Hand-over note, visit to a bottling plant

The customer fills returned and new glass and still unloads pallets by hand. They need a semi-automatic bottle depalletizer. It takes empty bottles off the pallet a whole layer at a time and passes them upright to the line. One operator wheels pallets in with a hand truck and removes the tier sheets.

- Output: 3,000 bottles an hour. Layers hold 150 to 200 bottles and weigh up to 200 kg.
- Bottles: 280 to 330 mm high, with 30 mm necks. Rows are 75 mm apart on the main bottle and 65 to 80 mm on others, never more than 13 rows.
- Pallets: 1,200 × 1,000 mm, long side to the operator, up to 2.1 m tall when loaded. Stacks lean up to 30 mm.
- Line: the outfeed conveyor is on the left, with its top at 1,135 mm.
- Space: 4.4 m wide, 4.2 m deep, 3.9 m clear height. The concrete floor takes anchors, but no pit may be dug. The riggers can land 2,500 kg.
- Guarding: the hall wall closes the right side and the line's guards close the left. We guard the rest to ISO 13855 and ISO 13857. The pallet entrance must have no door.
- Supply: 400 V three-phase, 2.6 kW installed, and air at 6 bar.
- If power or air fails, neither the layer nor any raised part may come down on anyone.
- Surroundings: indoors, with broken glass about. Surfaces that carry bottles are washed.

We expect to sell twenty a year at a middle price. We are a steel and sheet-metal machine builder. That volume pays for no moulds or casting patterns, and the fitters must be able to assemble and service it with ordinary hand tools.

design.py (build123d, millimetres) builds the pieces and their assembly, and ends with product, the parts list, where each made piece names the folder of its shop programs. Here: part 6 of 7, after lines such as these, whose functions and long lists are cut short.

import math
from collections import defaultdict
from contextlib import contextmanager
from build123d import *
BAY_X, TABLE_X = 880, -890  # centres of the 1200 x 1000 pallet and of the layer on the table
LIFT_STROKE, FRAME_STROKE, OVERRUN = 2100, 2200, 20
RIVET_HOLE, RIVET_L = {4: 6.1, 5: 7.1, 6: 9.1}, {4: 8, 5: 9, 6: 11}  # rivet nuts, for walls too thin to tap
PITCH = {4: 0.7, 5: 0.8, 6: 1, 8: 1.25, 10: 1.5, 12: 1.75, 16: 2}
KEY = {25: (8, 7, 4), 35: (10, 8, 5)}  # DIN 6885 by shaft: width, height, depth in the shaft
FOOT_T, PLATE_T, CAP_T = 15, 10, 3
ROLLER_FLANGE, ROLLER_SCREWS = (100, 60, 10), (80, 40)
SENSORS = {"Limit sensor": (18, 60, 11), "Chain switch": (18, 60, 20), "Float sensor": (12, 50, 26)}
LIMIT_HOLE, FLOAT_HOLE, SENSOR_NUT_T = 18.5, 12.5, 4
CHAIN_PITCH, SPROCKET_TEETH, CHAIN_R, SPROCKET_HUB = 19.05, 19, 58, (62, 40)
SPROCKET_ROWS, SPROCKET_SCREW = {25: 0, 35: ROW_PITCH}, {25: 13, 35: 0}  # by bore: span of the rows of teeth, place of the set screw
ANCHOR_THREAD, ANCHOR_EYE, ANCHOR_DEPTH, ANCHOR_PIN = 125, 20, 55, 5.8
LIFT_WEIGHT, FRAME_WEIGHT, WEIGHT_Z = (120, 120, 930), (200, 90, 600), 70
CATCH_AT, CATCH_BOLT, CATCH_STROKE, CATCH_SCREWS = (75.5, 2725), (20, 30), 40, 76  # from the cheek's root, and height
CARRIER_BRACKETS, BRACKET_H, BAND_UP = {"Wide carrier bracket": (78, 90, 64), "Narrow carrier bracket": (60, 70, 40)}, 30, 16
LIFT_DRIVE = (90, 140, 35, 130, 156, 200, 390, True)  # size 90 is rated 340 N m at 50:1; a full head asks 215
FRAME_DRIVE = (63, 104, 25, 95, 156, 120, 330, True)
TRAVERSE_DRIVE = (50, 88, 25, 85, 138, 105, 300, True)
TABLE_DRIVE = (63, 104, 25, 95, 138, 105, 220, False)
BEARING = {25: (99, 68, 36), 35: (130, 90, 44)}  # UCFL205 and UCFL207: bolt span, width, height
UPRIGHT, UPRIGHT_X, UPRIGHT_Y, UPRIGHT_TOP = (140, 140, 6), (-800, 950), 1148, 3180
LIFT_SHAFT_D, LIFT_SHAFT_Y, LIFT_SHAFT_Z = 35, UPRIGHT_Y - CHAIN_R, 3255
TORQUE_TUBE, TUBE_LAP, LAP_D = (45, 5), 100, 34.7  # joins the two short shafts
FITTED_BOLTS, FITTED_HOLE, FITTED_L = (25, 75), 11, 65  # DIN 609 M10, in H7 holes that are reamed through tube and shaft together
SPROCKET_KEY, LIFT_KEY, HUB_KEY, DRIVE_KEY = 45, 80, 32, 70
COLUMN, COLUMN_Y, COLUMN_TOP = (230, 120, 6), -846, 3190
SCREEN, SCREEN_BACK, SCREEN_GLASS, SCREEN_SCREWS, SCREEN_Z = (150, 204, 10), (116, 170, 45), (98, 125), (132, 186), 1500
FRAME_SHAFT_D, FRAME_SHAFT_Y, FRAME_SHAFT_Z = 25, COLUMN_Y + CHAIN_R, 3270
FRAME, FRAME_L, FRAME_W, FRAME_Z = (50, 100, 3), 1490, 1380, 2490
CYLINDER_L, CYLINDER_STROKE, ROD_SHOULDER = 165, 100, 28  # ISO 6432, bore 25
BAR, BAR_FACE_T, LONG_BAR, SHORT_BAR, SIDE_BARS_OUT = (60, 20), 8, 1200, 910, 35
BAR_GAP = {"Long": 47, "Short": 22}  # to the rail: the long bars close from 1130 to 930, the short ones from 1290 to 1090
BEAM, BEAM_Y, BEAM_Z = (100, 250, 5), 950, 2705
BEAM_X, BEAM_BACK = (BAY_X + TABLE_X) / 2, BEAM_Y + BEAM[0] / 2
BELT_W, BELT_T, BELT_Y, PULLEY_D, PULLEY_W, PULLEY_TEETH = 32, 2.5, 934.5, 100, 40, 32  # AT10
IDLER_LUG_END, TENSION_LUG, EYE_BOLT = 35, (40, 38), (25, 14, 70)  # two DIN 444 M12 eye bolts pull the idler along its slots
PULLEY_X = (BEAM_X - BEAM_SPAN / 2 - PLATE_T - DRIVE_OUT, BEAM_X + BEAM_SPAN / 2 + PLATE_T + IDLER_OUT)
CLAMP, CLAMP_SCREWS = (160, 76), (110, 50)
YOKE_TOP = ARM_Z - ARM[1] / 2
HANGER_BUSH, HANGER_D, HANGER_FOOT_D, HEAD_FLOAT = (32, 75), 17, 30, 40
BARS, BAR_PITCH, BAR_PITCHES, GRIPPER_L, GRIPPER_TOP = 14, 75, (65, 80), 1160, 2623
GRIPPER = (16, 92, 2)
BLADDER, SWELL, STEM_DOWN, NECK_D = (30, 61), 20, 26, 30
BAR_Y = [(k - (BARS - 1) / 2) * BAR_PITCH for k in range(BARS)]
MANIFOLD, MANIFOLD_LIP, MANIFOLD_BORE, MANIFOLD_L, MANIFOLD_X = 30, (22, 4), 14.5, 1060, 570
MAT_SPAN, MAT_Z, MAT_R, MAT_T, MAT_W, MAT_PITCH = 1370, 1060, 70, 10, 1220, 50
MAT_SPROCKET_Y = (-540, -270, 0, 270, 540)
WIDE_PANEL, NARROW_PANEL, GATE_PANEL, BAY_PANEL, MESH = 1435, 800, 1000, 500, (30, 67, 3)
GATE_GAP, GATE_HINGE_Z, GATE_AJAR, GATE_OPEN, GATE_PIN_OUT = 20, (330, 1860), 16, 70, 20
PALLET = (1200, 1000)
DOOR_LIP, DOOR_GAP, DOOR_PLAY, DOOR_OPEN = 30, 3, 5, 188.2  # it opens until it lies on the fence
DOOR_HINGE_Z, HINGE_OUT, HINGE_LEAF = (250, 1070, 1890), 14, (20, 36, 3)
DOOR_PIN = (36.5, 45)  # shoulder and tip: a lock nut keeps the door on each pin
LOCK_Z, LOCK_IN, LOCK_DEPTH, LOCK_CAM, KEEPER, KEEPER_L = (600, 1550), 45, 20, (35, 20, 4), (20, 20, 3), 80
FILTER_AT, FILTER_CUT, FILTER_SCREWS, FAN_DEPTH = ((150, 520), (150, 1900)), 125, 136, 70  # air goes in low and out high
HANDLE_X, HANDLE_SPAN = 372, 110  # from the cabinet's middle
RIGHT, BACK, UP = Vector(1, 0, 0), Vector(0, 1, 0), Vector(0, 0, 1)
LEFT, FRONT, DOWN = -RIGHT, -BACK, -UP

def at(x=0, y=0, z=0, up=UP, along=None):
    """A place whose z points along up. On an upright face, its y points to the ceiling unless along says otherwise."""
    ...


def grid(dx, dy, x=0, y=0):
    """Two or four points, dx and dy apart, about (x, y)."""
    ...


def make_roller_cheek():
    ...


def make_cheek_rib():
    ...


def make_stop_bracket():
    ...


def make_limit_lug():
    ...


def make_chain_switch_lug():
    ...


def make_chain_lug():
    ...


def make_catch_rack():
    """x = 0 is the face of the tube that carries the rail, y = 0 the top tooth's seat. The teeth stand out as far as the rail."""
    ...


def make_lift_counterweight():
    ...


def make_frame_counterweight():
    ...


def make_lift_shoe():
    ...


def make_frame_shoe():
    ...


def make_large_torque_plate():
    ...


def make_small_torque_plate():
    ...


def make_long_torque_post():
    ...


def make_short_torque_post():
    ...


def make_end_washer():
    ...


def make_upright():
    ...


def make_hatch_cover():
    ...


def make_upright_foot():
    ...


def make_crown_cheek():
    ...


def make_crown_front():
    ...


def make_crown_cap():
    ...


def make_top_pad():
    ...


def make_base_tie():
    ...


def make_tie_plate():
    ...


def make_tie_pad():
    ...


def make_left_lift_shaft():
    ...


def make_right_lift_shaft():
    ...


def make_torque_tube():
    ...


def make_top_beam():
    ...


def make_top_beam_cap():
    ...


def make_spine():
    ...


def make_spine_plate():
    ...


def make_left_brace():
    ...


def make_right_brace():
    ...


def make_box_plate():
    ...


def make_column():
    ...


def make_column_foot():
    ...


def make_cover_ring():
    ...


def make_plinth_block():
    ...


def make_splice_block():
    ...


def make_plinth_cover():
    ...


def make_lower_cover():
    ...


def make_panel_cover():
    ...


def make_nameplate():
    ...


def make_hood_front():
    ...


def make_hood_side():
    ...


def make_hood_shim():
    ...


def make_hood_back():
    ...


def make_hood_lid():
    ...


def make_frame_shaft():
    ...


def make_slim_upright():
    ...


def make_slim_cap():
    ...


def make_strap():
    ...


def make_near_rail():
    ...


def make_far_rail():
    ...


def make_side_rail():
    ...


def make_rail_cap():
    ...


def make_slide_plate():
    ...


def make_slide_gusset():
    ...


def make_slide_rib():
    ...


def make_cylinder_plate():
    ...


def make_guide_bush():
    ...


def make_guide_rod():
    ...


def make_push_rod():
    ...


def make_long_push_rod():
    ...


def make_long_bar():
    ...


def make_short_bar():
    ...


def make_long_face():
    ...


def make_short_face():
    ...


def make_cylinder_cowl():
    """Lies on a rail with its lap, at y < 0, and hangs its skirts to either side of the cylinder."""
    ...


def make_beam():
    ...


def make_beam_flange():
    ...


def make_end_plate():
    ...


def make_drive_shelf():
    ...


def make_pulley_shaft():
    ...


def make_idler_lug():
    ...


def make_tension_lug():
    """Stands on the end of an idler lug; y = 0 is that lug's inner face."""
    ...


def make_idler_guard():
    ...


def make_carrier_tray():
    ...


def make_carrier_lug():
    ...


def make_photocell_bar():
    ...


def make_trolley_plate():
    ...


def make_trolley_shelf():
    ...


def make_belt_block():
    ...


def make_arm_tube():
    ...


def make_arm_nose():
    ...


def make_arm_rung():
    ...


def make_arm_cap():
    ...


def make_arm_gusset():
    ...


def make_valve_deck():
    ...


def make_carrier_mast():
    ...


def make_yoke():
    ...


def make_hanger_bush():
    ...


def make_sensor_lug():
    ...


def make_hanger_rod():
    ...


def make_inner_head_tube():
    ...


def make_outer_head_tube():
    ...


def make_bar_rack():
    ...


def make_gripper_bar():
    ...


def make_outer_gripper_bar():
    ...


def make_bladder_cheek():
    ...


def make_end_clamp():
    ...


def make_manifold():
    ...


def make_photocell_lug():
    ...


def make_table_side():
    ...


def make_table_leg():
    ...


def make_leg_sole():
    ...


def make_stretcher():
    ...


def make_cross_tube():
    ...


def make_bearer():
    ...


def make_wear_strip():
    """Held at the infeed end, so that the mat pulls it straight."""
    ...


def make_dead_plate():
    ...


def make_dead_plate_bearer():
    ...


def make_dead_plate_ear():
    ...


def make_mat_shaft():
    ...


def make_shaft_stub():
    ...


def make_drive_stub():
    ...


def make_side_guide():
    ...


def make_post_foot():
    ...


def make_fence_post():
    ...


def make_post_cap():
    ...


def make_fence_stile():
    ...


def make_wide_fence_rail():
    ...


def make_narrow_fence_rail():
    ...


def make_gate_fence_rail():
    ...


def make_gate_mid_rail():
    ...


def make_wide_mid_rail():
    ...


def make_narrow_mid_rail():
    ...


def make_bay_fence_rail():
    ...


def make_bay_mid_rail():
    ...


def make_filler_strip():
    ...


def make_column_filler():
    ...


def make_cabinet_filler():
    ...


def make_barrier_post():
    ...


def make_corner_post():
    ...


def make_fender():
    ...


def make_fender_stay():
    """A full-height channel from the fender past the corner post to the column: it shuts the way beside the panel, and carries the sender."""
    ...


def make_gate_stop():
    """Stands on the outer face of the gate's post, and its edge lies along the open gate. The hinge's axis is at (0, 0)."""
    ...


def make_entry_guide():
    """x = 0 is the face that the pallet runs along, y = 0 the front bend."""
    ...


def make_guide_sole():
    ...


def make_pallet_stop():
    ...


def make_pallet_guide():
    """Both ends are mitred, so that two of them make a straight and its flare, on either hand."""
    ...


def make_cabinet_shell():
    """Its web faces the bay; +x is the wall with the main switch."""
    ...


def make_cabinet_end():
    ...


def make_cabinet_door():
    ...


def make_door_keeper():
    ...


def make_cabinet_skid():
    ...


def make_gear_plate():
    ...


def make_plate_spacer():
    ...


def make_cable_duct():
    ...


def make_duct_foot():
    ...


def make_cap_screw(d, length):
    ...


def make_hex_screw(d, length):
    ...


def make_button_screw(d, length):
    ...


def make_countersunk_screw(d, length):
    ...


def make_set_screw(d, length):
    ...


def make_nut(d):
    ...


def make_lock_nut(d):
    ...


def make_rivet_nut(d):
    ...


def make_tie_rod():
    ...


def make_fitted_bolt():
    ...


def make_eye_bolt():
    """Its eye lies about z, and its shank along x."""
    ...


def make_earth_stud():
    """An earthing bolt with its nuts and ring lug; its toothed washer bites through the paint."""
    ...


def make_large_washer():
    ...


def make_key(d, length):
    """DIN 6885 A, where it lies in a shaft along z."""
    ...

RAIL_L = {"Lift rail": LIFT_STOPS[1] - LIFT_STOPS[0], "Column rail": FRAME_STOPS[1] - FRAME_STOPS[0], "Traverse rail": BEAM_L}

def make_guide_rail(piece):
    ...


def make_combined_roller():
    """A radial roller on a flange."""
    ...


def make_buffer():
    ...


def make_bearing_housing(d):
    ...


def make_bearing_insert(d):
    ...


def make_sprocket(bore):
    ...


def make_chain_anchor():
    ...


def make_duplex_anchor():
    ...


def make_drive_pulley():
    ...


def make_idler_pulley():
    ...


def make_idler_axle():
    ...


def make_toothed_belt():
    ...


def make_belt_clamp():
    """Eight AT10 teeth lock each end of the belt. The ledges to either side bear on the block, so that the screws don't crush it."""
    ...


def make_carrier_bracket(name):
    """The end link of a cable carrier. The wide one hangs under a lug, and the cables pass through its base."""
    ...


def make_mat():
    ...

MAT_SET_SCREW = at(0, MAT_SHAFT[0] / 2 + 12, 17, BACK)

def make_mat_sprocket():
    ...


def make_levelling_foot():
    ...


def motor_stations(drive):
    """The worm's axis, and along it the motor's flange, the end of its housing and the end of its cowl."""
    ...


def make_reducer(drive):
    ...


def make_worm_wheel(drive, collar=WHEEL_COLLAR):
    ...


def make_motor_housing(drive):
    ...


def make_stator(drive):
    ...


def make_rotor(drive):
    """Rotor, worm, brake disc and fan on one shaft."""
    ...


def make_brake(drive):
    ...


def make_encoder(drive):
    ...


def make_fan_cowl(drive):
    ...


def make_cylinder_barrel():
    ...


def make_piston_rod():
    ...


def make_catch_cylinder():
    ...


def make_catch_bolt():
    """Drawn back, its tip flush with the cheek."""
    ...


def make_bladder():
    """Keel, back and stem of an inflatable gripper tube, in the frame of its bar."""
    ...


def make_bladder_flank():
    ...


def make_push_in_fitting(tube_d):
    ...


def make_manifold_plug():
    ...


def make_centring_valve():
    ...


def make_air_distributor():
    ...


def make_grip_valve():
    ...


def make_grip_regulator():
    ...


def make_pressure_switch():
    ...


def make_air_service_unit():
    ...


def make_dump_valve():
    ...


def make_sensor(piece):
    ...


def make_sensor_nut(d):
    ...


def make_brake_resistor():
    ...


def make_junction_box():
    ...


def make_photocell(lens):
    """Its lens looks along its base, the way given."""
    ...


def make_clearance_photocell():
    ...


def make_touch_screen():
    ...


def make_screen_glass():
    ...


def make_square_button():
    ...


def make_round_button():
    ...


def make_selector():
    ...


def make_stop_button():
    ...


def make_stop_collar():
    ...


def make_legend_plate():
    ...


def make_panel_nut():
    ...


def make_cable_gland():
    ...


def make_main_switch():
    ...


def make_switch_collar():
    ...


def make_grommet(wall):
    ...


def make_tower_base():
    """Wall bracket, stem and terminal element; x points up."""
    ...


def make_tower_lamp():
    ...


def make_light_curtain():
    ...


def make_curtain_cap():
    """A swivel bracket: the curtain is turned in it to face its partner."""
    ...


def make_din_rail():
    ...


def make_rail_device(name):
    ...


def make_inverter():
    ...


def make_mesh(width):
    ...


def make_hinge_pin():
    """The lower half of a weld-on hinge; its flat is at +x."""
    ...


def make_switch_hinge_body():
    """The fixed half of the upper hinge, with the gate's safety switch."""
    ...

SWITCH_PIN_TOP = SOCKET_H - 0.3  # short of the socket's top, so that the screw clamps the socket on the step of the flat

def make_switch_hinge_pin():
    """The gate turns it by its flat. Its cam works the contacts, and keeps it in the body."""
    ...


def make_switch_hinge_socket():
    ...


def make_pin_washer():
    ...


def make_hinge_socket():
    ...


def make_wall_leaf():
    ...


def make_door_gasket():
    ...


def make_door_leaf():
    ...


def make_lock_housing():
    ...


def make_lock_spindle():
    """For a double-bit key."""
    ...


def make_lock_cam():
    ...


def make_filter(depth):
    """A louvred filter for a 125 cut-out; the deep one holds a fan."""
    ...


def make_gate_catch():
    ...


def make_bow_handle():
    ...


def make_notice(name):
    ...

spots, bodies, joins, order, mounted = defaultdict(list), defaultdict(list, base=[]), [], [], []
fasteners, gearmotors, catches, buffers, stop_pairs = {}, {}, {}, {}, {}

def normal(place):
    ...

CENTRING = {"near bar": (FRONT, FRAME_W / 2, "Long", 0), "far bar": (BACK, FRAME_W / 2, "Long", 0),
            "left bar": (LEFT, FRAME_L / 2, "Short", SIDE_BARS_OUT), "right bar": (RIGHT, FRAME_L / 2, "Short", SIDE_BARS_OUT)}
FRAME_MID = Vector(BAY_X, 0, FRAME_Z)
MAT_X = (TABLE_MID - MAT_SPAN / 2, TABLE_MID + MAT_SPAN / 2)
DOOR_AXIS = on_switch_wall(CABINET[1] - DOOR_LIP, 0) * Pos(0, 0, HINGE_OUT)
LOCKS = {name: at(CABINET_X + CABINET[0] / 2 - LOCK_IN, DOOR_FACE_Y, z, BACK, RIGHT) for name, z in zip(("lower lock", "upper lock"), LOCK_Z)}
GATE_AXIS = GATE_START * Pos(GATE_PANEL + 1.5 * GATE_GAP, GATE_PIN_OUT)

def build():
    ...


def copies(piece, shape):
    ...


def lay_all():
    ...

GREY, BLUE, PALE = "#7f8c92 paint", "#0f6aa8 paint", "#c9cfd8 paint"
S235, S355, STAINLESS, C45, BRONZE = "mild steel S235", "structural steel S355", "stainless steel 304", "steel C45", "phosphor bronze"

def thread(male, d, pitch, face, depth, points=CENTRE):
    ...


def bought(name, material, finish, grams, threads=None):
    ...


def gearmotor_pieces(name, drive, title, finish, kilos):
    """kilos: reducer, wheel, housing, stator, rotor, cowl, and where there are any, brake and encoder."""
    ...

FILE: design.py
def bought_pieces():
    zinc, black = "zinc steel", "black plastic"
    stem, nut = thread(True, 22, 1.5, at(), 18), thread(False, 22, 1.5, at(z=6), 6)
    pieces = {piece: {"bought": standard, "finish": zinc} for piece, standard in fasteners.items()}
    pieces |= gearmotor_pieces("Lift", LIFT_DRIVE, "worm gearbox size 90, 50:1, with brake motor 400 V 1.1 kW and encoder", BLUE, (9.6, 3.4, 3.4, 7.5, 4.2, 0.5, 3, 0.4))
    pieces |= gearmotor_pieces("Frame", FRAME_DRIVE, "worm gearbox 60:1 with brake motor 400 V 0.55 kW and encoder", GREY, (4.2, 1.4, 2.4, 4.6, 2.9, 0.5, 2.6, 0.4))
    pieces |= gearmotor_pieces("Traverse", TRAVERSE_DRIVE, "worm gearbox 30:1 with brake motor 400 V 0.37 kW and encoder", GREY, (2.4, 0.9, 1.7, 3, 2, 0.4, 1.9, 0.4))
    pieces |= gearmotor_pieces("Table", TABLE_DRIVE, "worm gearbox 100:1 with motor 400 V 0.37 kW", GREY, (4.2, 1.4, 1.7, 3, 1.9, 0.2))
    for d, name, grams in ((25, "flange bearing UCFL205", (450, 190)), (35, "flange bearing UCFL207", (850, 380))):
        pieces[f"Bearing housing {d}"] = bought(name, "cast iron", "dark grey paint", grams[0])
        pieces[f"Bearing insert {d}"] = bought(name, "bearing steel 100Cr6", "steel", grams[1], thread(False, 6, 1, at(d / 2 + 7, 0, BEARING[d][2] - 7, RIGHT), 7))
    for piece, d, chain, grams in (("Lift sprocket", 35, "12B-2", 1800), ("Frame sprocket", 25, "12B-1", 1300)):
        screw = thread(False, 6, 1, at(SPROCKET_HUB[0] / 2, 0, SPROCKET_SCREW[d], RIGHT), (SPROCKET_HUB[0] - d) / 2 - 3.3)
        pieces[piece] = bought(f"sprocket {chain}, 19 teeth, bore {d}", C45, "blackened steel", grams, screw)
    for d, length in ((25, HUB_KEY), (25, DRIVE_KEY), (35, SPROCKET_KEY), (35, LIFT_KEY)):
        w, h, _ = KEY[d]
        pieces[f"Key {w}x{length}"] = bought(f"parallel key DIN 6885 A {w} x {h} x {length}", C45, "steel", round(w * h * length * 0.0075))
    for piece, finish in (("Red button", "red"), ("Green button", "green"), ("Blue button", "blue"), ("Yellow button", "yellow")):
        pieces[piece] = bought(f"{finish} push button 22 mm 24 V", "PA6", finish + " plastic", 35, stem)
    for piece, finish in (("Tower base", black), ("Green lamp", "#1f7a4d plastic"), ("Amber lamp", "#d98a1f plastic"), ("Red lamp", "#b3261e plastic")):
        pieces[piece] = bought("signal tower 24 V 3 x 2 W, 70 mm, with wall bracket", "PC", finish, 400 if finish == black else 90)
    for piece, title, grams in (("Breaker", "circuit breaker 400 V 16 A, four poles", 480), ("Power supply", "power supply 400 V to 24 V 5 A", 700),
                                ("PLC", "compact PLC 24 V, 48 inputs and 24 outputs", 550), ("Safety relay", "safety relay 24 V, six two-channel inputs, four outputs", 350),
                                ("First contactor", "contactor 400 V 18 A, coil 24 V, mirror contact", 350), ("Second contactor", "contactor 400 V 18 A, coil 24 V, mirror contact", 350),
                                ("Terminal block", "row of spring terminals with earth bar and brake relays", 500)):
        pieces[piece] = bought(title + ", with rail clip", "PA6 V0", "light grey plastic", grams)
    for piece, length in RAIL_L.items():
        pieces[piece] = bought(f"U-profile 86.5 x 36 for combined rollers, cut to {length:.0f}", S355, BLUE if piece == "Traverse rail" else GREY, round(10.2 * length))
    for d, length in RIVET_L.items():
        pieces[f"Rivet nut M{d}"] = bought(f"blind rivet nut M{d}", STAINLESS, "stainless steel", {4: 1, 5: 1.4, 6: 3}[d], thread(False, d, PITCH[d], at(z=-3), length - 3))
    for (piece, (d, length, out)), kind, grams in zip(SENSORS.items(), ("range 12, quasi-flush", "range 8, two safety outputs", "range 4"), (60, 60, 28)):
        pieces[piece] = bought(f"inductive proximity switch M{d} 24 V, {kind}", "brass C360", "chrome", grams, thread(True, d, 1, at(z=out), length))
        pieces[f"Sensor nut M{d}"] = bought(f"thin nut M{d} x 1", "brass C360", "chrome", d // 2, thread(False, d, 1, at(z=SENSOR_NUT_T), SENSOR_NUT_T))
    cylinder = "pneumatic cylinder ISO 6432 25 x 100 with flow controls and reed switches"
    bladder, idler, curtain, screen = "pneumatic bladder actuator 1160 long, 1 bar", "idler pulley AT10, 32 teeth, on ball bearings", "safety light curtain 24 V, 14 mm, 1680 high", "touch screen 5.7 inch 24 V 10 W"
    latch, hinge = "quarter-turn lock 22 mm with detent, double-bit", "weld-on hinge with safety switch 24 V, two contacts"
    catch = "pneumatic locking cylinder 40 x 40, bolt sprung out, with tee, quick exhaust and position switch"
    return pieces | {
        "Combined roller": bought("combined roller bearing 62 on flange, axial roller adjustable", "bearing steel 100Cr6", "steel", 1100, thread(False, 10, 1.5, at(up=DOWN), ROLLER_FLANGE[2], grid(*ROLLER_SCREWS))),
        "Buffer": bought("rubber buffer 40 x 30 with M8 stud", "rubber NR", "black rubber", 65, thread(True, 8, 1.25, at(), 10)),
        "Chain anchor": bought("chain anchor bolt M16 for 12B-1", C45, zinc, 250, thread(True, 16, 2, at(), ANCHOR_THREAD)),
        "Duplex anchor": bought("chain anchor bolt M16 for 12B-2", C45, zinc, 280, thread(True, 16, 2, at(), ANCHOR_THREAD)),
        "Drive pulley": bought("toothed pulley AT10, 32 teeth, bore 25", "aluminium 6061-T6", "aluminium", 780),
        "Idler pulley": bought(idler, "aluminium 6061-T6", "aluminium", 760), "Idler axle": bought(idler, "bearing steel 100Cr6", "steel", 250),
        "Toothed belt": bought("toothed belt 32 AT10 with steel cords", "TPU", "white plastic", 950),
        "Belt clamp": bought("toothed clamp plate for 32 AT10", "aluminium 6061-T6", "aluminium", 340, thread(False, 8, 1.25, at(z=PLATE_T), PLATE_T + BELT_T, grid(*CLAMP_SCREWS))),
        "Eye bolt": bought("eye bolt DIN 444 B M12 x 70", C45, zinc, 95, thread(True, 12, 1.75, at(EYE_BOLT[2], up=RIGHT), 40)),
        "Fitted bolt": bought("fitted bolt DIN 609 M10 x 65, 8.8, shank 11 k6", C45, "blackened steel", 56, thread(True, 10, 1.5, at(z=0.5 - TORQUE_TUBE[0]), FITTED_L + 0.5 - TORQUE_TUBE[0])),
        "Catch cylinder": bought(catch, C45, zinc, 900), "Catch bolt": bought(catch, "alloy steel 42CrMo4", "steel", 490),
        **{piece: bought(f"end bracket of a cable carrier, {w} wide", "PA6-GF30", black, round(length * w / 120)) for piece, (length, w, _) in CARRIER_BRACKETS.items()},
        "Mat": bought("mat-top conveyor chain, pitch 50, 1220 wide", "acetal (POM)", "#33383d plastic", 38000),
        "Mat sprocket": bought("mat sprocket, 9 teeth, square bore 40", "PA6", black, 350, thread(False, 6, 1, MAT_SET_SCREW, 12)),
        "Levelling foot": bought("levelling foot M16, base 120, with fixing hole", STAINLESS, "stainless steel", 900, thread(True, 16, 2, at(z=165), 130)),
        "Cylinder barrel": bought(cylinder, STAINLESS, "aluminium", 300, thread(True, 22, 1.5, at(), 22)),
        "Piston rod": bought(cylinder, STAINLESS, "chrome", 130, thread(True, 10, 1.25, at(z=-ROD_SHOULDER), 22)),
        "Bladder": bought(bladder, "rubber EPDM", "black rubber", 1000), "Bladder flank": bought(bladder, "rubber EPDM", "black rubber", 450),
        "Push in fitting": bought("push-in fitting M10 x 1 with seal, tube 6", "brass C360", "chrome", 14, thread(True, 10, 1, at(), 7)),
        "Inlet fitting": bought("push-in fitting M10 x 1 with seal, tube 8", "brass C360", "chrome", 15, thread(True, 10, 1, at(), 7)),
        "Manifold plug": bought("screw plug DIN 908 M16 x 1.5 with captive seal", "brass C360", "chrome", 22, thread(True, 16, 1.5, at(), 9)),
        "Centring valve": bought("5/2 solenoid valve 24 V 3 W", "aluminium A380", black, 220),
        "Air distributor": bought("air distributor block, two galleries", "aluminium 6061-T6", "aluminium", 180),
        "Grip valve": bought("3/2 solenoid valve 24 V 5 W, normally open, with check valve and quick exhaust", "aluminium A380", "dark grey paint", 750),
        "Grip regulator": bought("pressure regulator 0.2 to 2 bar with relief and gauge", "aluminium A380", black, 480),
        "Pressure switch": bought("pressure switch 24 V, 0.2 to 2 bar", "PA6", black, 100),
        "Air service unit": bought("air service unit G1/2: lockable shut-off, filter, regulator, oil-free branch, lubricator", "aluminium A380", "dark grey paint", 900),
        "Dump valve": bought("two-channel safety dump valve 24 V 2 x 2 W, monitored, with soft start and silencer", "aluminium A380", "dark grey paint", 520),
        "Earth stud": bought("earthing bolt M6 with toothed washer, nuts and ring lug", STAINLESS, "stainless steel", 15, thread(True, 6, 1, at(), 12)),
        "Brake resistor": bought("braking resistor 200 W in aluminium case, with thermal cut-out", "aluminium 6063-T6", "aluminium", 480),
        "Door gasket": bought("self-adhesive EPDM foam strip 10 x 4.5", "foam", "black rubber", 45),
        "Junction box": bought("junction box IP65 with terminals and glands", "PC", "light grey plastic", 280),
        "Layer photocell": bought("diffuse photocell 24 V for clear glass, range 300", "ABS", black, 45),
        "Stack photocell": bought("diffuse laser photocell 24 V for clear glass, range 1500, background suppressed", "ABS", black, 45),
        "Clearance photocell": bought("diffuse laser photocell 24 V for clear glass, range 2000, background suppressed", "ABS", black, 180),
        "Touch screen": bought(screen, "PC-ABS", "#a4abb0 plastic", 850, thread(False, 4, 0.7, at(up=DOWN), 8, grid(*SCREEN_SCREWS))),
        "Screen glass": bought(screen, "glass", "#27384a plastic", 45),
        "Selector": bought("selector switch 22 mm 24 V", "PA6", black, 35, stem),
        "Stop button": bought("emergency stop button 22 mm 24 V, two contacts", "PA6", "red plastic", 50, stem),
        "Stop collar": bought("legend collar for an emergency stop", "PA6", "yellow plastic", 6),
        "Legend plate": bought("legend plate 30 x 45 for a 22 mm button", "ABS", "#c9cfd8 plastic", 1),
        "Panel nut": bought("panel nut M22 x 1.5", "PA6", black, 3, nut),
        "Cable gland": bought("cable gland M22 x 1.5", "PA6", "light grey plastic", 16, thread(True, 22, 1.5, at(), 12)),
        "Main switch": bought("main switch 400 V 25 A", "PA6 V0", "red plastic", 220, thread(True, 22, 1.5, at(z=14), 14)),
        "Switch collar": bought("padlock collar M22 x 1.5", "PA6", "yellow plastic", 25, thread(False, 22, 1.5, at(z=10), 10)),
        **{f"Grommet {wall}": bought(f"snap bushing 50 for a wall of {wall}", "PA6", black, 4) for wall in (2, 3, 4, 5, PLATE_T)},
        "Large washer": bought("washer ISO 7093 M8", S235, zinc, 6),
        "Hinge pin": bought("weld-on hinge, pin half", S235, BLUE, 135), "Hinge socket": bought("weld-on hinge, socket half", S235, BLUE, 70),
        "Switch hinge body": bought(hinge, S235, "black paint", 400),
        "Switch hinge pin": bought(hinge, STAINLESS, "stainless steel", 100, thread(False, 6, 1, at(z=SWITCH_PIN_TOP), 14)),
        "Switch hinge socket": bought("weld-on hinge, socket half with a flat in its bore", S235, BLUE, 65),
        "Pin washer": bought("washer ISO 7093 M6", S235, zinc, 3),
        "Bow handle": bought("bow handle 110, with M5 inserts", "PA6-GF30", black, 55, thread(False, 5, 0.8, at(up=DOWN), 13, grid(HANDLE_SPAN, 0))),
        "Wall leaf": bought("weld-on cabinet hinge, pin half with M5 tip", S235, PALE, 60, thread(True, 5, 0.8, at(0, DOOR_PIN[1], HINGE_OUT, BACK), DOOR_PIN[1] - DOOR_PIN[0])),
        "Door leaf": bought("weld-on cabinet hinge, socket half", S235, PALE, 45),
        "Lock housing": bought(latch, "zinc", "chrome", 40, thread(True, 22, 1.5, at(), 18)),
        "Lock spindle": bought(latch, "zinc", "chrome", 15, thread(False, 6, 1, at(z=0.2 - LOCK_DEPTH - LOCK_CAM[2], up=DOWN), 11)),
        "Lock cam": bought("cam 35 for a quarter-turn lock", S235, zinc, 25),
        "Filter fan": bought("filter fan 24 V 5 W, 55 m3/h, IP54", "ABS", "light grey plastic", 600),
        "Outlet filter": bought("louvred outlet filter 125, IP54", "ABS", "light grey plastic", 200),
        "Gate catch": bought("magnetic gate catch", "PA6", black, 70),
        "Gate mesh": bought("welded wire mesh 30 x 67 x 3, cut to 970", S235, BLUE, 4900),
        "Light curtain": bought(curtain, "aluminium 6063-T6", "#d9a514 paint", 2200), "Curtain cap": bought(curtain, "PA6", black, 35),
        "DIN rail": bought("mounting rail EN 60715 35 x 7.5", "galvanised steel DX51D", zinc, 200),
        "Inverter": bought("inverter 400 V 1.5 kW with safe torque off, encoder input and brake output", "PC-ABS V0", "#33383d plastic", 1400),
        "Wide mesh": bought("welded wire mesh 30 x 67 x 3, cut to 1405", S235, BLUE, 7000),
        "Narrow mesh": bought("welded wire mesh 30 x 67 x 3, cut to 770", S235, BLUE, 3900),
        "Bay mesh": bought("welded wire mesh 30 x 67 x 3, cut to 470", S235, BLUE, 2400),
        "White notice": bought("self-adhesive notice plate", "PVC", "white plastic", 75),
        "Yellow notice": bought("self-adhesive warning plate", "PVC", "#d8c26a plastic", 80),
    }


# ---------------------------------------------------------------- axes
TRAVERSE = BAY_X - TABLE_X
CHAIN_RATIO = 360 / (SPROCKET_TEETH * CHAIN_PITCH)  # degrees of a sprocket for each mm of chain
REDUCTIONS = {"Lift": ("lift shaft", 50), "Frame": ("frame shaft", 60), "Traverse": ("drive pulley", 30), "Table": ("mat", 100)}
GRIPS = [f"grip {k}" for k in range(1, BARS + 1)]


def joint(name, kind, on_body, moves, point, axis, span=None, **more):
    return {"name": name, "type": kind, "on": on_body, "moves": moves, "at": [round(v, 3) for v in point], "axis": [round(v, 4) for v in axis],
            **({"range": list(span)} if span else {}), **more}


def all_joints():
    lift, frame = (-LIFT_STROKE, OVERRUN), (-FRAME_STROKE, OVERRUN)
    counter = lambda span: (-span[1], -span[0])
    joints = [
        joint("lift", "slide", "base", "beam", (BEAM_X, UPRIGHT_Y, BEAM_Z), UP, lift, after={"frame lift": -FRAME_STROKE, "traverse": TRAVERSE}),
        joint("traverse", "slide", "beam", "trolley", (TABLE_X, BEAM_Y, BEAM_Z), RIGHT, (-OVERRUN, TRAVERSE + OVERRUN), after={"frame lift": -300}),
        joint("head float", "slide", "trolley", "head", (TABLE_X, 0, YOKE_TOP), UP, (0, HEAD_FLOAT), holds_by="load"),
        joint("frame lift", "slide", "base", "centring frame", (0, COLUMN_Y, BEAM_Z), UP, frame),
        joint("gate", "hinge", "base", "gate", GATE_AXIS.position, DOWN, (-GATE_AJAR, GATE_OPEN - GATE_AJAR), holds_by="hand"),
        joint("door", "hinge", "base", "door", DOOR_AXIS.position, UP, (0, DOOR_OPEN), after={name: 90 for name in LOCKS}, holds_by=["Lock cam-1", "Door keeper-1"]),
        joint("mat", "hinge", "base", "mat", (MAT_X[0], 0, MAT_Z), FRONT),
        joint("mat idler", "hinge", "base", "mat idler", (MAT_X[1], 0, MAT_Z), FRONT),
        joint("lift shaft", "hinge", "base", "lift shaft", (BEAM_X, LIFT_SHAFT_Y, LIFT_SHAFT_Z), LEFT),
        joint("frame shaft", "hinge", "base", "frame shaft", (0, FRAME_SHAFT_Y, FRAME_SHAFT_Z), RIGHT),
        joint("frame counterweight", "slide", "base", "frame counterweight", (0, COLUMN_Y, WEIGHT_Z), UP, counter(frame))]
    joints += [joint(f"{side} counterweight", "slide", "base", f"{side} counterweight", (x, UPRIGHT_Y, WEIGHT_Z), UP, counter(lift)) for side, x in zip(("left", "right"), UPRIGHT_X)]
    joints += [joint(name, "hinge", "door", name, face.position, BACK, (0, 90), holds_by=[f"Lock housing-{k}", f"Lock spindle-{k}"]) for k, (name, face) in enumerate(LOCKS.items(), 1)]
    joints += [joint(name, "hinge", "beam", name, (x, BELT_Y, BEAM_Z), UP) for name, x in zip(("drive pulley", "idler pulley"), PULLEY_X)]
    joints += [joint(name, "slide", "centring frame", name, FRAME_MID + out * reach, -out, (-advance, CYLINDER_STROKE - advance)) for name, (out, reach, _, advance) in CENTRING.items()]
    joints += [joint(name, "slide", "head", name, (TABLE_X, y, GRIPPER_TOP - GRIPPER[1] - BLADDER[1] / 2), Plane(place).x_dir, (0, SWELL))
               for name, y, place in zip(GRIPS, BAR_Y, spots["Bladder"])]
    joints += [joint(name, "slide", body, name, face.position, -normal(face), (0, CATCH_STROKE)) for name, (face, body) in catches.items()]
    for name, (place, drive, body) in gearmotors.items():
        axis, rotor = place * motor_stations(drive)[0], name.lower() + " rotor"
        joints.append(joint(rotor, "hinge", body, rotor, axis.position, normal(axis)))
    return joints


def all_stops():
    ends = [("lift", -LIFT_STROKE, "Roller cheek-3", "lift low"), ("lift", OVERRUN, "Roller cheek-3", "lift high"),
            ("frame lift", -FRAME_STROKE, "Roller cheek-2", "frame low"), ("frame lift", OVERRUN, "Roller cheek-2", "frame high"),
            ("traverse", -OVERRUN, "Trolley shelf-1", "traverse low"), ("traverse", TRAVERSE + OVERRUN, "Trolley shelf-1", "traverse high")]
    gate = [{"joint": "gate", "at": end - GATE_AJAR, "between": stop_pairs[pair]} for end, pair in ((0, "gate shut"), (GATE_OPEN, "gate open"))]
    door = [{"joint": "door", "at": DOOR_OPEN, "between": stop_pairs["door open"]}]
    return [{"joint": name, "at": end, "between": [copy, buffers[buffer]]} for name, end, copy, buffer in ends] + gate + door


def all_couples():
    couples = [{"follows": "lift shaft", "drive": "lift", "ratio": CHAIN_RATIO, "cable": True},
               {"follows": "frame shaft", "drive": "frame lift", "ratio": CHAIN_RATIO, "cable": True},
               {"follows": "left counterweight", "drive": "lift", "ratio": -1, "cable": True},
               {"follows": "right counterweight", "drive": "lift", "ratio": -1, "cable": True},
               {"follows": "frame counterweight", "drive": "frame lift", "ratio": -1, "cable": True},
               {"follows": "drive pulley", "drive": "traverse", "between": ["Belt clamp-1", "Drive pulley-1"], "belt": "Toothed belt-1"},
               {"follows": "idler pulley", "drive": "drive pulley", "between": ["Drive pulley-1", "Idler pulley-1"], "belt": "Toothed belt-1"},
               {"follows": "mat idler", "drive": "mat", "between": ["Mat sprocket-1", f"Mat sprocket-{len(MAT_SPROCKET_Y) + 1}"], "belt": "Mat-1"}]
    return couples + [{"follows": name.lower() + " rotor", "drive": shaft, "ratio": ratio, "between": [f"{name} rotor-1", f"{name} worm wheel-1"], "unit": True}
                      for name, (shaft, ratio) in REDUCTIONS.items()]

def all_drives():
    """Motors of 1,400 rpm through their worms; cylinders at 6 bar; bladders at 1 bar on a row of necks; catches by their springs."""
    # Rated = motor torque x ratio x efficiency / radius. Lift: 7.5 N m x 50 x 0.7 / 58 mm. Traverse: 2.5 x 30 x 0.7 / 51.
    # Frame: 3.75 x 60 x 0.6 / 58. Mat: 2.5 x 100 x 0.5. The inverters give half as much again for a minute.
    motor = lambda name: [f"{name} stator-1", f"{name} rotor-1"]
    return ([{"joint": "lift", "by": motor("Lift"), "rated": 4500, "peak": 6750, "speed": 170, "brake": True},
             {"joint": "traverse", "by": motor("Traverse"), "rated": 1000, "peak": 1500, "speed": 250, "brake": True},
             {"joint": "frame lift", "by": motor("Frame"), "rated": 2300, "peak": 3400, "speed": 140, "brake": True},
             {"joint": "mat", "by": motor("Table"), "rated": 120, "peak": 180, "speed": 84}]
            + [{"joint": name, "by": [f"Cylinder barrel-{k}", f"Piston rod-{k}"], "rated": 295, "peak": 295, "speed": 100} for k, name in enumerate(CENTRING, 1)]
            + [{"joint": name, "by": [f"Bladder-{k}", f"Bladder flank-{k}"], "rated": 600, "peak": 900, "speed": 8} for k, name in enumerate(GRIPS, 1)]
            + [{"joint": name, "by": [f"Catch cylinder-{k}", f"Catch bolt-{k}"], "rated": 290, "peak": 290, "speed": 400} for k, name in enumerate(catches, 1)])


def head_flow():
    """From the head's inlet through the manifold to the farthest bladder's hose, at the regulator's highest setting."""
    mouth = lambda piece: [round(v, 1) for v in (spots[piece][0] * Pos(0, 0, -MANIFOLD / 2)).position]
    return {"of": "air", "bar": 2, "in": mouth("Inlet fitting"), "out": mouth("Push in fitting"), "bore": 5}


def work_cycle():
    """One layer goes from the pallet to the table."""
    pick, place = -1150, -1080
    layer = {"Long": (BARS - 1) * BAR_PITCH / 2, "Short": PALLET[0] / 2}
    bars = lambda closed: {name: (reach - FRAME[0] - BAR_GAP[size] - advance - BAR[1] - BAR_FACE_T - layer[size]) * closed
                           for name, (_, reach, size, advance) in CENTRING.items()}
    grip = lambda swell: {name: swell for name in GRIPS}
    moves = [({"gate": -GATE_AJAR}, 0.3), ({"frame lift": -1500}, 0.8), (bars(1) | {"traverse": TRAVERSE}, 1), ({"lift": pick}, 0.8), (grip(BAR_PITCH - BLADDER[0] - NECK_D), 0.3), ({"lift": -700}, 0.5),
             ({"traverse": 0}, 1), ({"lift": place}, 0.4), (grip(0), 0.3), ({"lift": 0, "mat": 360}, 0.9), (bars(0) | {"frame lift": 0, "mat": 720}, 0.9),
             ({name: CATCH_STROKE for name in catches}, 0.2)]
    return [{"move": move, "seconds": seconds} for move, seconds in moves]


if __name__ == "__main__":
    build()
    lay_all()
    assembly = Compound(children=[
        *copies("Column foot", make_column_foot()),  # Column foot
        *copies("Column", make_column()),  # Column
        *copies("Column rail", make_guide_rail("Column rail")),  # Column rail
        *copies("Catch rack", make_catch_rack()),  # Catch rack
        *copies("Plinth block", make_plinth_block()),  # Plinth block
        *copies("Cover ring", make_cover_ring()),  # Cover ring
        *copies("Splice block", make_splice_block()),  # Splice block
        *copies("Slim upright", make_slim_upright()),  # Slim upright
        *copies("Slim cap", make_slim_cap()),  # Slim cap
        *copies("Rivet nut M6", make_rivet_nut(6)),  # Rivet nut M6
        *copies("Grommet 3", make_grommet(3)),  # Grommet 3
        *copies("Rivet nut M5", make_rivet_nut(5)),  # Rivet nut M5
        *copies("Narrow carrier bracket", make_carrier_bracket("Narrow carrier bracket")),  # Narrow carrier bracket
        *copies("Cap screw M5x12", make_cap_screw(5, 12)),  # Cap screw M5x12
        *copies("Stop bracket", make_stop_bracket()),  # Stop bracket
        *copies("Limit lug", make_limit_lug()),  # Limit lug
        *copies("Limit sensor", make_sensor("Limit sensor")),  # Limit sensor
        *copies("Sensor nut M18", make_sensor_nut(18)),  # Sensor nut M18
        *copies("Buffer", make_buffer()),  # Buffer
        *copies("Hex screw M6x14", make_hex_screw(6, 14)),  # Hex screw M6x14
        *copies("Frame counterweight", make_frame_counterweight()),  # Frame counterweight
        *copies("Chain anchor", make_chain_anchor()),  # Chain anchor
        *copies("Nut M16", make_nut(16)),  # Nut M16
        *copies("Frame shoe", make_frame_shoe()),  # Frame shoe
        *copies("Large washer", make_large_washer()),  # Large washer
        *copies("Cap screw M8x30", make_cap_screw(8, 30)),  # Cap screw M8x30
        *copies("Near rail", make_near_rail()),  # Near rail
        *copies("Side rail", make_side_rail()),  # Side rail
        *copies("Far rail", make_far_rail()),  # Far rail
        *copies("Rail cap", make_rail_cap()),  # Rail cap
        *copies("Slide plate", make_slide_plate()),  # Slide plate
        *copies("Slide gusset", make_slide_gusset()),  # Slide gusset
        *copies("Chain lug", make_chain_lug()),  # Chain lug
        *copies("Slide rib", make_slide_rib()),  # Slide rib
        *copies("Roller cheek", make_roller_cheek()),  # Roller cheek
        *copies("Combined roller", make_combined_roller()),  # Combined roller
        *copies("Hex screw M10x22", make_hex_screw(10, 22)),  # Hex screw M10x22
        *copies("Lock nut M16", make_lock_nut(16)),  # Lock nut M16
        *copies("Chain switch", make_sensor("Chain switch")),  # Chain switch
        *copies("Catch cylinder", make_catch_cylinder()),  # Catch cylinder
        *copies("Catch bolt", make_catch_bolt()),  # Catch bolt
        *copies("Cap screw M8x20", make_cap_screw(8, 20)),  # Cap screw M8x20
        *copies("Cap screw M5x8", make_cap_screw(5, 8)),  # Cap screw M5x8
        *copies("Cylinder plate", make_cylinder_plate()),  # Cylinder plate
        *copies("Cap screw M6x20", make_cap_screw(6, 20)),  # Cap screw M6x20
        *copies("Cylinder barrel", make_cylinder_barrel()),  # Cylinder barrel
        *copies("Piston rod", make_piston_rod()),  # Piston rod
        *copies("Long push rod", make_long_push_rod()),  # Long push rod
        *copies("Guide bush", make_guide_bush()),  # Guide bush
        *copies("Cap screw M5x16", make_cap_screw(5, 16)),  # Cap screw M5x16
        *copies("Guide rod", make_guide_rod()),  # Guide rod
        *copies("Long bar", make_long_bar()),  # Long bar
        *copies("Countersunk screw M8x35", make_countersunk_screw(8, 35)),  # Countersunk screw M8x35
        *copies("Long face", make_long_face()),  # Long face
        *copies("Countersunk screw M5x20", make_countersunk_screw(5, 20)),  # Countersunk screw M5x20
        *copies("Cylinder cowl", make_cylinder_cowl()),  # Cylinder cowl
        *copies("Button screw M6x12", make_button_screw(6, 12)),  # Button screw M6x12
        *copies("Push rod", make_push_rod()),  # Push rod
        *copies("Short bar", make_short_bar()),  # Short bar
        *copies("Short face", make_short_face()),  # Short face
        *copies("Centring valve", make_centring_valve()),  # Centring valve
        *copies("Stack photocell", make_photocell(BACK)),  # Stack photocell
        *copies("Air distributor", make_air_distributor()),  # Air distributor
        *copies("Junction box", make_junction_box()),  # Junction box
        *copies("Strap", make_strap()),  # Strap
        *copies("Button screw M6x16", make_button_screw(6, 16)),  # Button screw M6x16
        *copies("Hood front", make_hood_front()),  # Hood front
        *copies("Hood side", make_hood_side()),  # Hood side
        *copies("Hood back", make_hood_back()),  # Hood back
        *copies("Grommet 10", make_grommet(10)),  # Grommet 10
        *copies("Frame sprocket", make_sprocket(25)),  # Frame sprocket
        *copies("Frame shaft", make_frame_shaft()),  # Frame shaft
        *copies("Key 8x32", make_key(25, 32)),  # Key 8x32
        *copies("Set screw M6x8", make_set_screw(6, 8)),  # Set screw M6x8
        *copies("Bearing housing 25", make_bearing_housing(25)),  # Bearing housing 25
        *copies("Bearing insert 25", make_bearing_insert(25)),  # Bearing insert 25
        *copies("Hex screw M14x45", make_hex_screw(14, 45)),  # Hex screw M14x45
        *copies("Lock nut M14", make_lock_nut(14)),  # Lock nut M14
        *copies("Key 8x70", make_key(25, 70)),  # Key 8x70
        *copies("Frame reducer", make_reducer(FRAME_DRIVE)),  # Frame reducer
        *copies("Frame motor housing", make_motor_housing(FRAME_DRIVE)),  # Frame motor housing
        *copies("Frame stator", make_stator(FRAME_DRIVE)),  # Frame stator
        *copies("Frame fan cowl", make_fan_cowl(FRAME_DRIVE)),  # Frame fan cowl
        *copies("Frame brake", make_brake(FRAME_DRIVE)),  # Frame brake
        *copies("Frame encoder", make_encoder(FRAME_DRIVE)),  # Frame encoder
        *copies("Frame worm wheel", make_worm_wheel(FRAME_DRIVE)),  # Frame worm wheel
        *copies("Frame rotor", make_rotor(FRAME_DRIVE)),  # Frame rotor
        *copies("Small torque plate", make_small_torque_plate()),  # Small torque plate
        *copies("Short torque post", make_short_torque_post()),  # Short torque post
        *copies("Hex screw M10x70", make_hex_screw(10, 70)),  # Hex screw M10x70
        *copies("Button screw M10x25", make_button_screw(10, 25)),  # Button screw M10x25
        *copies("Lock nut M10", make_lock_nut(10)),  # Lock nut M10
        *copies("Hood shim", make_hood_shim()),  # Hood shim
        *copies("Hex screw M6x20", make_hex_screw(6, 20)),  # Hex screw M6x20
        *copies("Hood lid", make_hood_lid()),  # Hood lid
        *copies("Button screw M5x12", make_button_screw(5, 12)),  # Button screw M5x12
        *copies("Panel cover", make_panel_cover()),  # Panel cover
        *copies("Touch screen", make_touch_screen()),  # Touch screen
        *copies("Screen glass", make_screen_glass()),  # Screen glass
        *copies("Cap screw M4x8", make_cap_screw(4, 8)),  # Cap screw M4x8
        *copies("Legend plate", make_legend_plate()),  # Legend plate
        *copies("Red button", make_square_button()),  # Red button
        *copies("Panel nut", make_panel_nut()),  # Panel nut
        *copies("Green button", make_square_button()),  # Green button
        *copies("Selector", make_selector()),  # Selector
        *copies("Blue button", make_square_button()),  # Blue button
        *copies("Yellow button", make_round_button()),  # Yellow button
        *copies("Stop collar", make_stop_collar()),  # Stop collar
        *copies("Stop button", make_stop_button()),  # Stop button
        *copies("Lower cover", make_lower_cover()),  # Lower cover
        *copies("Button screw M5x8", make_button_screw(5, 8)),  # Button screw M5x8
        *copies("Plinth cover", make_plinth_cover()),  # Plinth cover
        *copies("Nameplate", make_nameplate()),  # Nameplate
        *copies("Tower base", make_tower_base()),  # Tower base
        *copies("Green lamp", make_tower_lamp()),  # Green lamp
        *copies("Amber lamp", make_tower_lamp()),  # Amber lamp
        *copies("Red lamp", make_tower_lamp()),  # Red lamp
        *copies("Upright foot", make_upright_foot()),  # Upright foot
        *copies("Upright", make_upright()),  # Upright
        *copies("Lift rail", make_guide_rail("Lift rail")),  # Lift rail
        *copies("Tie pad", make_tie_pad()),  # Tie pad
        *copies("Earth stud", make_earth_stud()),  # Earth stud
        *copies("Crown cheek", make_crown_cheek()),  # Crown cheek
        *copies("Crown front", make_crown_front()),  # Crown front
        *copies("Crown cap", make_crown_cap()),  # Crown cap
        *copies("Lift counterweight", make_lift_counterweight()),  # Lift counterweight
        *copies("Duplex anchor", make_duplex_anchor()),  # Duplex anchor
        *copies("Lift shoe", make_lift_shoe()),  # Lift shoe
        *copies("Hatch cover", make_hatch_cover()),  # Hatch cover
        *copies("Button screw M6x10", make_button_screw(6, 10)),  # Button screw M6x10
        *copies("Hex screw M12x25", make_hex_screw(12, 25)),  # Hex screw M12x25
        *copies("Nut M12", make_nut(12)),  # Nut M12
        *copies("Beam", make_beam()),  # Beam
        *copies("Traverse rail", make_guide_rail("Traverse rail")),  # Traverse rail
        *copies("Beam flange", make_beam_flange()),  # Beam flange
        *copies("Cheek rib", make_cheek_rib()),  # Cheek rib
        *copies("Chain switch lug", make_chain_switch_lug()),  # Chain switch lug
        *copies("Carrier lug", make_carrier_lug()),  # Carrier lug
        *copies("Wide carrier bracket", make_carrier_bracket("Wide carrier bracket")),  # Wide carrier bracket
        *copies("Base tie", make_base_tie()),  # Base tie
        *copies("Tie plate", make_tie_plate()),  # Tie plate
        *copies("Hex screw M10x20", make_hex_screw(10, 20)),  # Hex screw M10x20
        *copies("Trolley plate", make_trolley_plate()),  # Trolley plate
        *copies("Trolley shelf", make_trolley_shelf()),  # Trolley shelf
        *copies("Arm tube", make_arm_tube()),  # Arm tube
        *copies("Arm gusset", make_arm_gusset()),  # Arm gusset
        *copies("Arm nose", make_arm_nose()),  # Arm nose
        *copies("Arm cap", make_arm_cap()),  # Arm cap
        *copies("Arm rung", make_arm_rung()),  # Arm rung
        *copies("Valve deck", make_valve_deck()),  # Valve deck
        *copies("Belt block", make_belt_block()),  # Belt block
        *copies("Belt clamp", make_belt_clamp()),  # Belt clamp
        *copies("Cap screw M8x35", make_cap_screw(8, 35)),  # Cap screw M8x35
        *copies("Yoke", make_yoke()),  # Yoke
        *copies("Sensor lug", make_sensor_lug()),  # Sensor lug
        *copies("Float sensor", make_sensor("Float sensor")),  # Float sensor
        *copies("Sensor nut M12", make_sensor_nut(12)),  # Sensor nut M12
        *copies("Hanger bush", make_hanger_bush()),  # Hanger bush
        *copies("Cap screw M10x20", make_cap_screw(10, 20)),  # Cap screw M10x20
        *copies("Grip valve", make_grip_valve()),  # Grip valve
        *copies("Grip regulator", make_grip_regulator()),  # Grip regulator
        *copies("Pressure switch", make_pressure_switch()),  # Pressure switch
        *copies("End plate", make_end_plate()),  # End plate
        *copies("Drive shelf", make_drive_shelf()),  # Drive shelf
        *copies("End lug", make_limit_lug()),  # End lug
        *copies("Traverse reducer", make_reducer(TRAVERSE_DRIVE)),  # Traverse reducer
        *copies("Traverse motor housing", make_motor_housing(TRAVERSE_DRIVE)),  # Traverse motor housing
        *copies("Traverse stator", make_stator(TRAVERSE_DRIVE)),  # Traverse stator
        *copies("Traverse fan cowl", make_fan_cowl(TRAVERSE_DRIVE)),  # Traverse fan cowl
        *copies("Traverse brake", make_brake(TRAVERSE_DRIVE)),  # Traverse brake
        *copies("Traverse encoder", make_encoder(TRAVERSE_DRIVE)),  # Traverse encoder
        *copies("Traverse worm wheel", make_worm_wheel(TRAVERSE_DRIVE, 0)),  # Traverse worm wheel
        *copies("Traverse rotor", make_rotor(TRAVERSE_DRIVE)),  # Traverse rotor
        *copies("Pulley shaft", make_pulley_shaft()),  # Pulley shaft
        *copies("Drive pulley", make_drive_pulley()),  # Drive pulley
        *copies("End washer", make_end_washer()),  # End washer
        *copies("Hex screw M8x20", make_hex_screw(8, 20)),  # Hex screw M8x20
        *copies("Idler lug", make_idler_lug()),  # Idler lug
        *copies("Tension lug", make_tension_lug()),  # Tension lug
        *copies("Idler axle", make_idler_axle()),  # Idler axle
        *copies("Idler pulley", make_idler_pulley()),  # Idler pulley
        *copies("Eye bolt", make_eye_bolt()),  # Eye bolt
        *copies("Lock nut M12", make_lock_nut(12)),  # Lock nut M12
        *copies("Hex screw M12x120", make_hex_screw(12, 120)),  # Hex screw M12x120
        *copies("Toothed belt", make_toothed_belt()),  # Toothed belt
        *copies("Photocell bar", make_photocell_bar()),  # Photocell bar
        *copies("Cap screw M6x30", make_cap_screw(6, 30)),  # Cap screw M6x30
        *copies("Clearance photocell", make_clearance_photocell()),  # Clearance photocell
        *copies("Idler guard", make_idler_guard()),  # Idler guard
        *copies("Button screw M5x10", make_button_screw(5, 10)),  # Button screw M5x10
        *copies("Carrier tray", make_carrier_tray()),  # Carrier tray
        *copies("Grommet 2", make_grommet(2)),  # Grommet 2
        *copies("Cap screw M6x12", make_cap_screw(6, 12)),  # Cap screw M6x12
        *copies("Carrier mast", make_carrier_mast()),  # Carrier mast
        *copies("Bar rack", make_bar_rack()),  # Bar rack
        *copies("Outer head tube", make_outer_head_tube()),  # Outer head tube
        *copies("Inner head tube", make_inner_head_tube()),  # Inner head tube
        *copies("Photocell lug", make_photocell_lug()),  # Photocell lug
        *copies("Layer photocell", make_photocell(LEFT)),  # Layer photocell
        *copies("Hanger rod", make_hanger_rod()),  # Hanger rod
        *copies("Outer gripper bar", make_outer_gripper_bar()),  # Outer gripper bar
        *copies("Bladder", make_bladder()),  # Bladder
        *copies("Bladder flank", make_bladder_flank()),  # Bladder flank
        *copies("Bladder cheek", make_bladder_cheek()),  # Bladder cheek
        *copies("Button screw M5x20", make_button_screw(5, 20)),  # Button screw M5x20
        *copies("End clamp", make_end_clamp()),  # End clamp
        *copies("Gripper bar", make_gripper_bar()),  # Gripper bar
        *copies("Tie rod", make_tie_rod()),  # Tie rod
        *copies("Lock nut M8", make_lock_nut(8)),  # Lock nut M8
        *copies("Manifold", make_manifold()),  # Manifold
        *copies("Push in fitting", make_push_in_fitting(6)),  # Push in fitting
        *copies("Inlet fitting", make_push_in_fitting(8)),  # Inlet fitting
        *copies("Manifold plug", make_manifold_plug()),  # Manifold plug
        *copies("Bearing housing 35", make_bearing_housing(35)),  # Bearing housing 35
        *copies("Bearing insert 35", make_bearing_insert(35)),  # Bearing insert 35
        *copies("Lift sprocket", make_sprocket(35)),  # Lift sprocket
        *copies("Torque tube", make_torque_tube()),  # Torque tube
        *copies("Left lift shaft", make_left_lift_shaft()),  # Left lift shaft
        *copies("Right lift shaft", make_right_lift_shaft()),  # Right lift shaft
        *copies("Fitted bolt", make_fitted_bolt()),  # Fitted bolt
        *copies("Key 10x45", make_key(35, 45)),  # Key 10x45
        *copies("Hex screw M16x45", make_hex_screw(16, 45)),  # Hex screw M16x45
        *copies("Key 10x80", make_key(35, 80)),  # Key 10x80
        *copies("Lift reducer", make_reducer(LIFT_DRIVE)),  # Lift reducer
        *copies("Lift motor housing", make_motor_housing(LIFT_DRIVE)),  # Lift motor housing
        *copies("Lift stator", make_stator(LIFT_DRIVE)),  # Lift stator
        *copies("Lift fan cowl", make_fan_cowl(LIFT_DRIVE)),  # Lift fan cowl
        *copies("Lift brake", make_brake(LIFT_DRIVE)),  # Lift brake
        *copies("Lift encoder", make_encoder(LIFT_DRIVE)),  # Lift encoder
        *copies("Lift worm wheel", make_worm_wheel(LIFT_DRIVE)),  # Lift worm wheel
        *copies("Lift rotor", make_rotor(LIFT_DRIVE)),  # Lift rotor
        *copies("Large torque plate", make_large_torque_plate()),  # Large torque plate
        *copies("Long torque post", make_long_torque_post()),  # Long torque post
        *copies("Hex screw M10x100", make_hex_screw(10, 100)),  # Hex screw M10x100
        *copies("Top beam", make_top_beam()),  # Top beam
        *copies("Top beam cap", make_top_beam_cap()),  # Top beam cap
        *copies("Spine", make_spine()),  # Spine
        *copies("Spine plate", make_spine_plate()),  # Spine plate
        *copies("Left brace", make_left_brace()),  # Left brace
        *copies("Right brace", make_right_brace()),  # Right brace
        *copies("Top pad", make_top_pad()),  # Top pad
        *copies("Box plate", make_box_plate()),  # Box plate
        *copies("Grommet 4", make_grommet(4)),  # Grommet 4
        *copies("Table side", make_table_side()),  # Table side
        *copies("Cross tube", make_cross_tube()),  # Cross tube
        *copies("Bearer", make_bearer()),  # Bearer
        *copies("Rivet nut M4", make_rivet_nut(4)),  # Rivet nut M4
        *copies("Lock nut M6", make_lock_nut(6)),  # Lock nut M6
        *copies("Wear strip", make_wear_strip()),  # Wear strip
        *copies("Countersunk screw M4x16", make_countersunk_screw(4, 16)),  # Countersunk screw M4x16
        *copies("Stretcher", make_stretcher()),  # Stretcher
        *copies("Table leg", make_table_leg()),  # Table leg
        *copies("Leg sole", make_leg_sole()),  # Leg sole
        *copies("Levelling foot", make_levelling_foot()),  # Levelling foot
        *copies("Mat shaft", make_mat_shaft()),  # Mat shaft
        *copies("Shaft stub", make_shaft_stub()),  # Shaft stub
        *copies("Drive stub", make_drive_stub()),  # Drive stub
        *copies("Mat sprocket", make_mat_sprocket()),  # Mat sprocket
        *copies("Set screw M6x12", make_set_screw(6, 12)),  # Set screw M6x12
        *copies("Hex screw M14x35", make_hex_screw(14, 35)),  # Hex screw M14x35
        *copies("Table reducer", make_reducer(TABLE_DRIVE)),  # Table reducer
        *copies("Table motor housing", make_motor_housing(TABLE_DRIVE)),  # Table motor housing
        *copies("Table stator", make_stator(TABLE_DRIVE)),  # Table stator
        *copies("Table fan cowl", make_fan_cowl(TABLE_DRIVE)),  # Table fan cowl
        *copies("Table worm wheel", make_worm_wheel(TABLE_DRIVE)),  # Table worm wheel
        *copies("Table rotor", make_rotor(TABLE_DRIVE)),  # Table rotor
        *copies("Hex screw M10x80", make_hex_screw(10, 80)),  # Hex screw M10x80
        *copies("Mat", make_mat()),  # Mat
        *copies("Dead plate", make_dead_plate()),  # Dead plate
        *copies("Dead plate bearer", make_dead_plate_bearer()),  # Dead plate bearer
        *copies("Dead plate ear", make_dead_plate_ear()),  # Dead plate ear
        *copies("Side guide", make_side_guide()),  # Side guide
        *copies("Duct foot", make_duct_foot()),  # Duct foot
        *copies("Cable duct", make_cable_duct()),  # Cable duct
        *copies("Duct lug", make_carrier_lug()),  # Duct lug
        *copies("Cabinet shell", make_cabinet_shell()),  # Cabinet shell
        *copies("Cabinet end", make_cabinet_end()),  # Cabinet end
        *copies("Cabinet skid", make_cabinet_skid()),  # Cabinet skid
        *copies("Wall leaf", make_wall_leaf()),  # Wall leaf
        *copies("Door keeper", make_door_keeper()),  # Door keeper
        *copies("Plate spacer", make_plate_spacer()),  # Plate spacer
        *copies("Gear plate", make_gear_plate()),  # Gear plate
        *copies("DIN rail", make_din_rail()),  # DIN rail
        *copies("Breaker", make_rail_device("Breaker")),  # Breaker
        *copies("Power supply", make_rail_device("Power supply")),  # Power supply
        *copies("PLC", make_rail_device("PLC")),  # PLC
        *copies("Safety relay", make_rail_device("Safety relay")),  # Safety relay
        *copies("First contactor", make_rail_device("First contactor")),  # First contactor
        *copies("Second contactor", make_rail_device("Second contactor")),  # Second contactor
        *copies("Terminal block", make_rail_device("Terminal block")),  # Terminal block
        *copies("Inverter", make_inverter()),  # Inverter
        *copies("Brake resistor", make_brake_resistor()),  # Brake resistor
        *copies("Hex screw M8x35", make_hex_screw(8, 35)),  # Hex screw M8x35
        *copies("Main switch", make_main_switch()),  # Main switch
        *copies("Switch collar", make_switch_collar()),  # Switch collar
        *copies("Cable gland", make_cable_gland()),  # Cable gland
        *copies("Filter fan", make_filter(FAN_DEPTH)),  # Filter fan
        *copies("Lock nut M5", make_lock_nut(5)),  # Lock nut M5
        *copies("Outlet filter", make_filter(20)),  # Outlet filter
        *copies("Air service unit", make_air_service_unit()),  # Air service unit
        *copies("Dump valve", make_dump_valve()),  # Dump valve
        *copies("Bow handle", make_bow_handle()),  # Bow handle
        *copies("Grommet 5", make_grommet(5)),  # Grommet 5
        *copies("Cabinet door", make_cabinet_door()),  # Cabinet door
        *copies("Door leaf", make_door_leaf()),  # Door leaf
        *copies("Door gasket", make_door_gasket()),  # Door gasket
        *copies("Lock housing", make_lock_housing()),  # Lock housing
        *copies("Lock spindle", make_lock_spindle()),  # Lock spindle
        *copies("Lock cam", make_lock_cam()),  # Lock cam
        *copies("Button screw M6x8", make_button_screw(6, 8)),  # Button screw M6x8
        *copies("Post foot", make_post_foot()),  # Post foot
        *copies("Fence post", make_fence_post()),  # Fence post
        *copies("Post cap", make_post_cap()),  # Post cap
        *copies("Fence stile", make_fence_stile()),  # Fence stile
        *copies("Wide fence rail", make_wide_fence_rail()),  # Wide fence rail
        *copies("Wide mid rail", make_wide_mid_rail()),  # Wide mid rail
        *copies("Wide mesh", make_mesh(WIDE_PANEL)),  # Wide mesh
        *copies("Column filler", make_column_filler()),  # Column filler
        *copies("White notice", make_notice("White notice")),  # White notice
        *copies("Yellow notice", make_notice("Yellow notice")),  # Yellow notice
        *copies("Narrow fence rail", make_narrow_fence_rail()),  # Narrow fence rail
        *copies("Narrow mid rail", make_narrow_mid_rail()),  # Narrow mid rail
        *copies("Narrow mesh", make_mesh(NARROW_PANEL)),  # Narrow mesh
        *copies("Cabinet filler", make_cabinet_filler()),  # Cabinet filler
        *copies("Hinge pin", make_hinge_pin()),  # Hinge pin
        *copies("Gate stop", make_gate_stop()),  # Gate stop
        *copies("Switch hinge body", make_switch_hinge_body()),  # Switch hinge body
        *copies("Switch hinge pin", make_switch_hinge_pin()),  # Switch hinge pin
        *copies("Gate fence rail", make_gate_fence_rail()),  # Gate fence rail
        *copies("Gate mid rail", make_gate_mid_rail()),  # Gate mid rail
        *copies("Gate mesh", make_mesh(GATE_PANEL)),  # Gate mesh
        *copies("Hinge socket", make_hinge_socket()),  # Hinge socket
        *copies("Switch hinge socket", make_switch_hinge_socket()),  # Switch hinge socket
        *copies("Pin washer", make_pin_washer()),  # Pin washer
        *copies("Gate catch", make_gate_catch()),  # Gate catch
        *copies("Filler strip", make_filler_strip()),  # Filler strip
        *copies("Corner post", make_corner_post()),  # Corner post
        *copies("Bay fence rail", make_bay_fence_rail()),  # Bay fence rail
        *copies("Bay mid rail", make_bay_mid_rail()),  # Bay mid rail
        *copies("Bay mesh", make_mesh(BAY_PANEL)),  # Bay mesh
        *copies("Fender stay", make_fender_stay()),  # Fender stay
        *copies("Fender foot", make_post_foot()),  # Fender foot
        *copies("Fender", make_fender()),  # Fender
        *copies("Light curtain", make_light_curtain()),  # Light curtain
        *copies("Curtain cap", make_curtain_cap()),  # Curtain cap
        *copies("Barrier post", make_barrier_post()),  # Barrier post
        *copies("Pallet stop", make_pallet_stop()),  # Pallet stop
        *copies("Pallet guide", make_pallet_guide()),  # Pallet guide
        *copies("Guide sole", make_guide_sole()),  # Guide sole
        *copies("Entry guide", make_entry_guide()),  # Entry guide
    ])
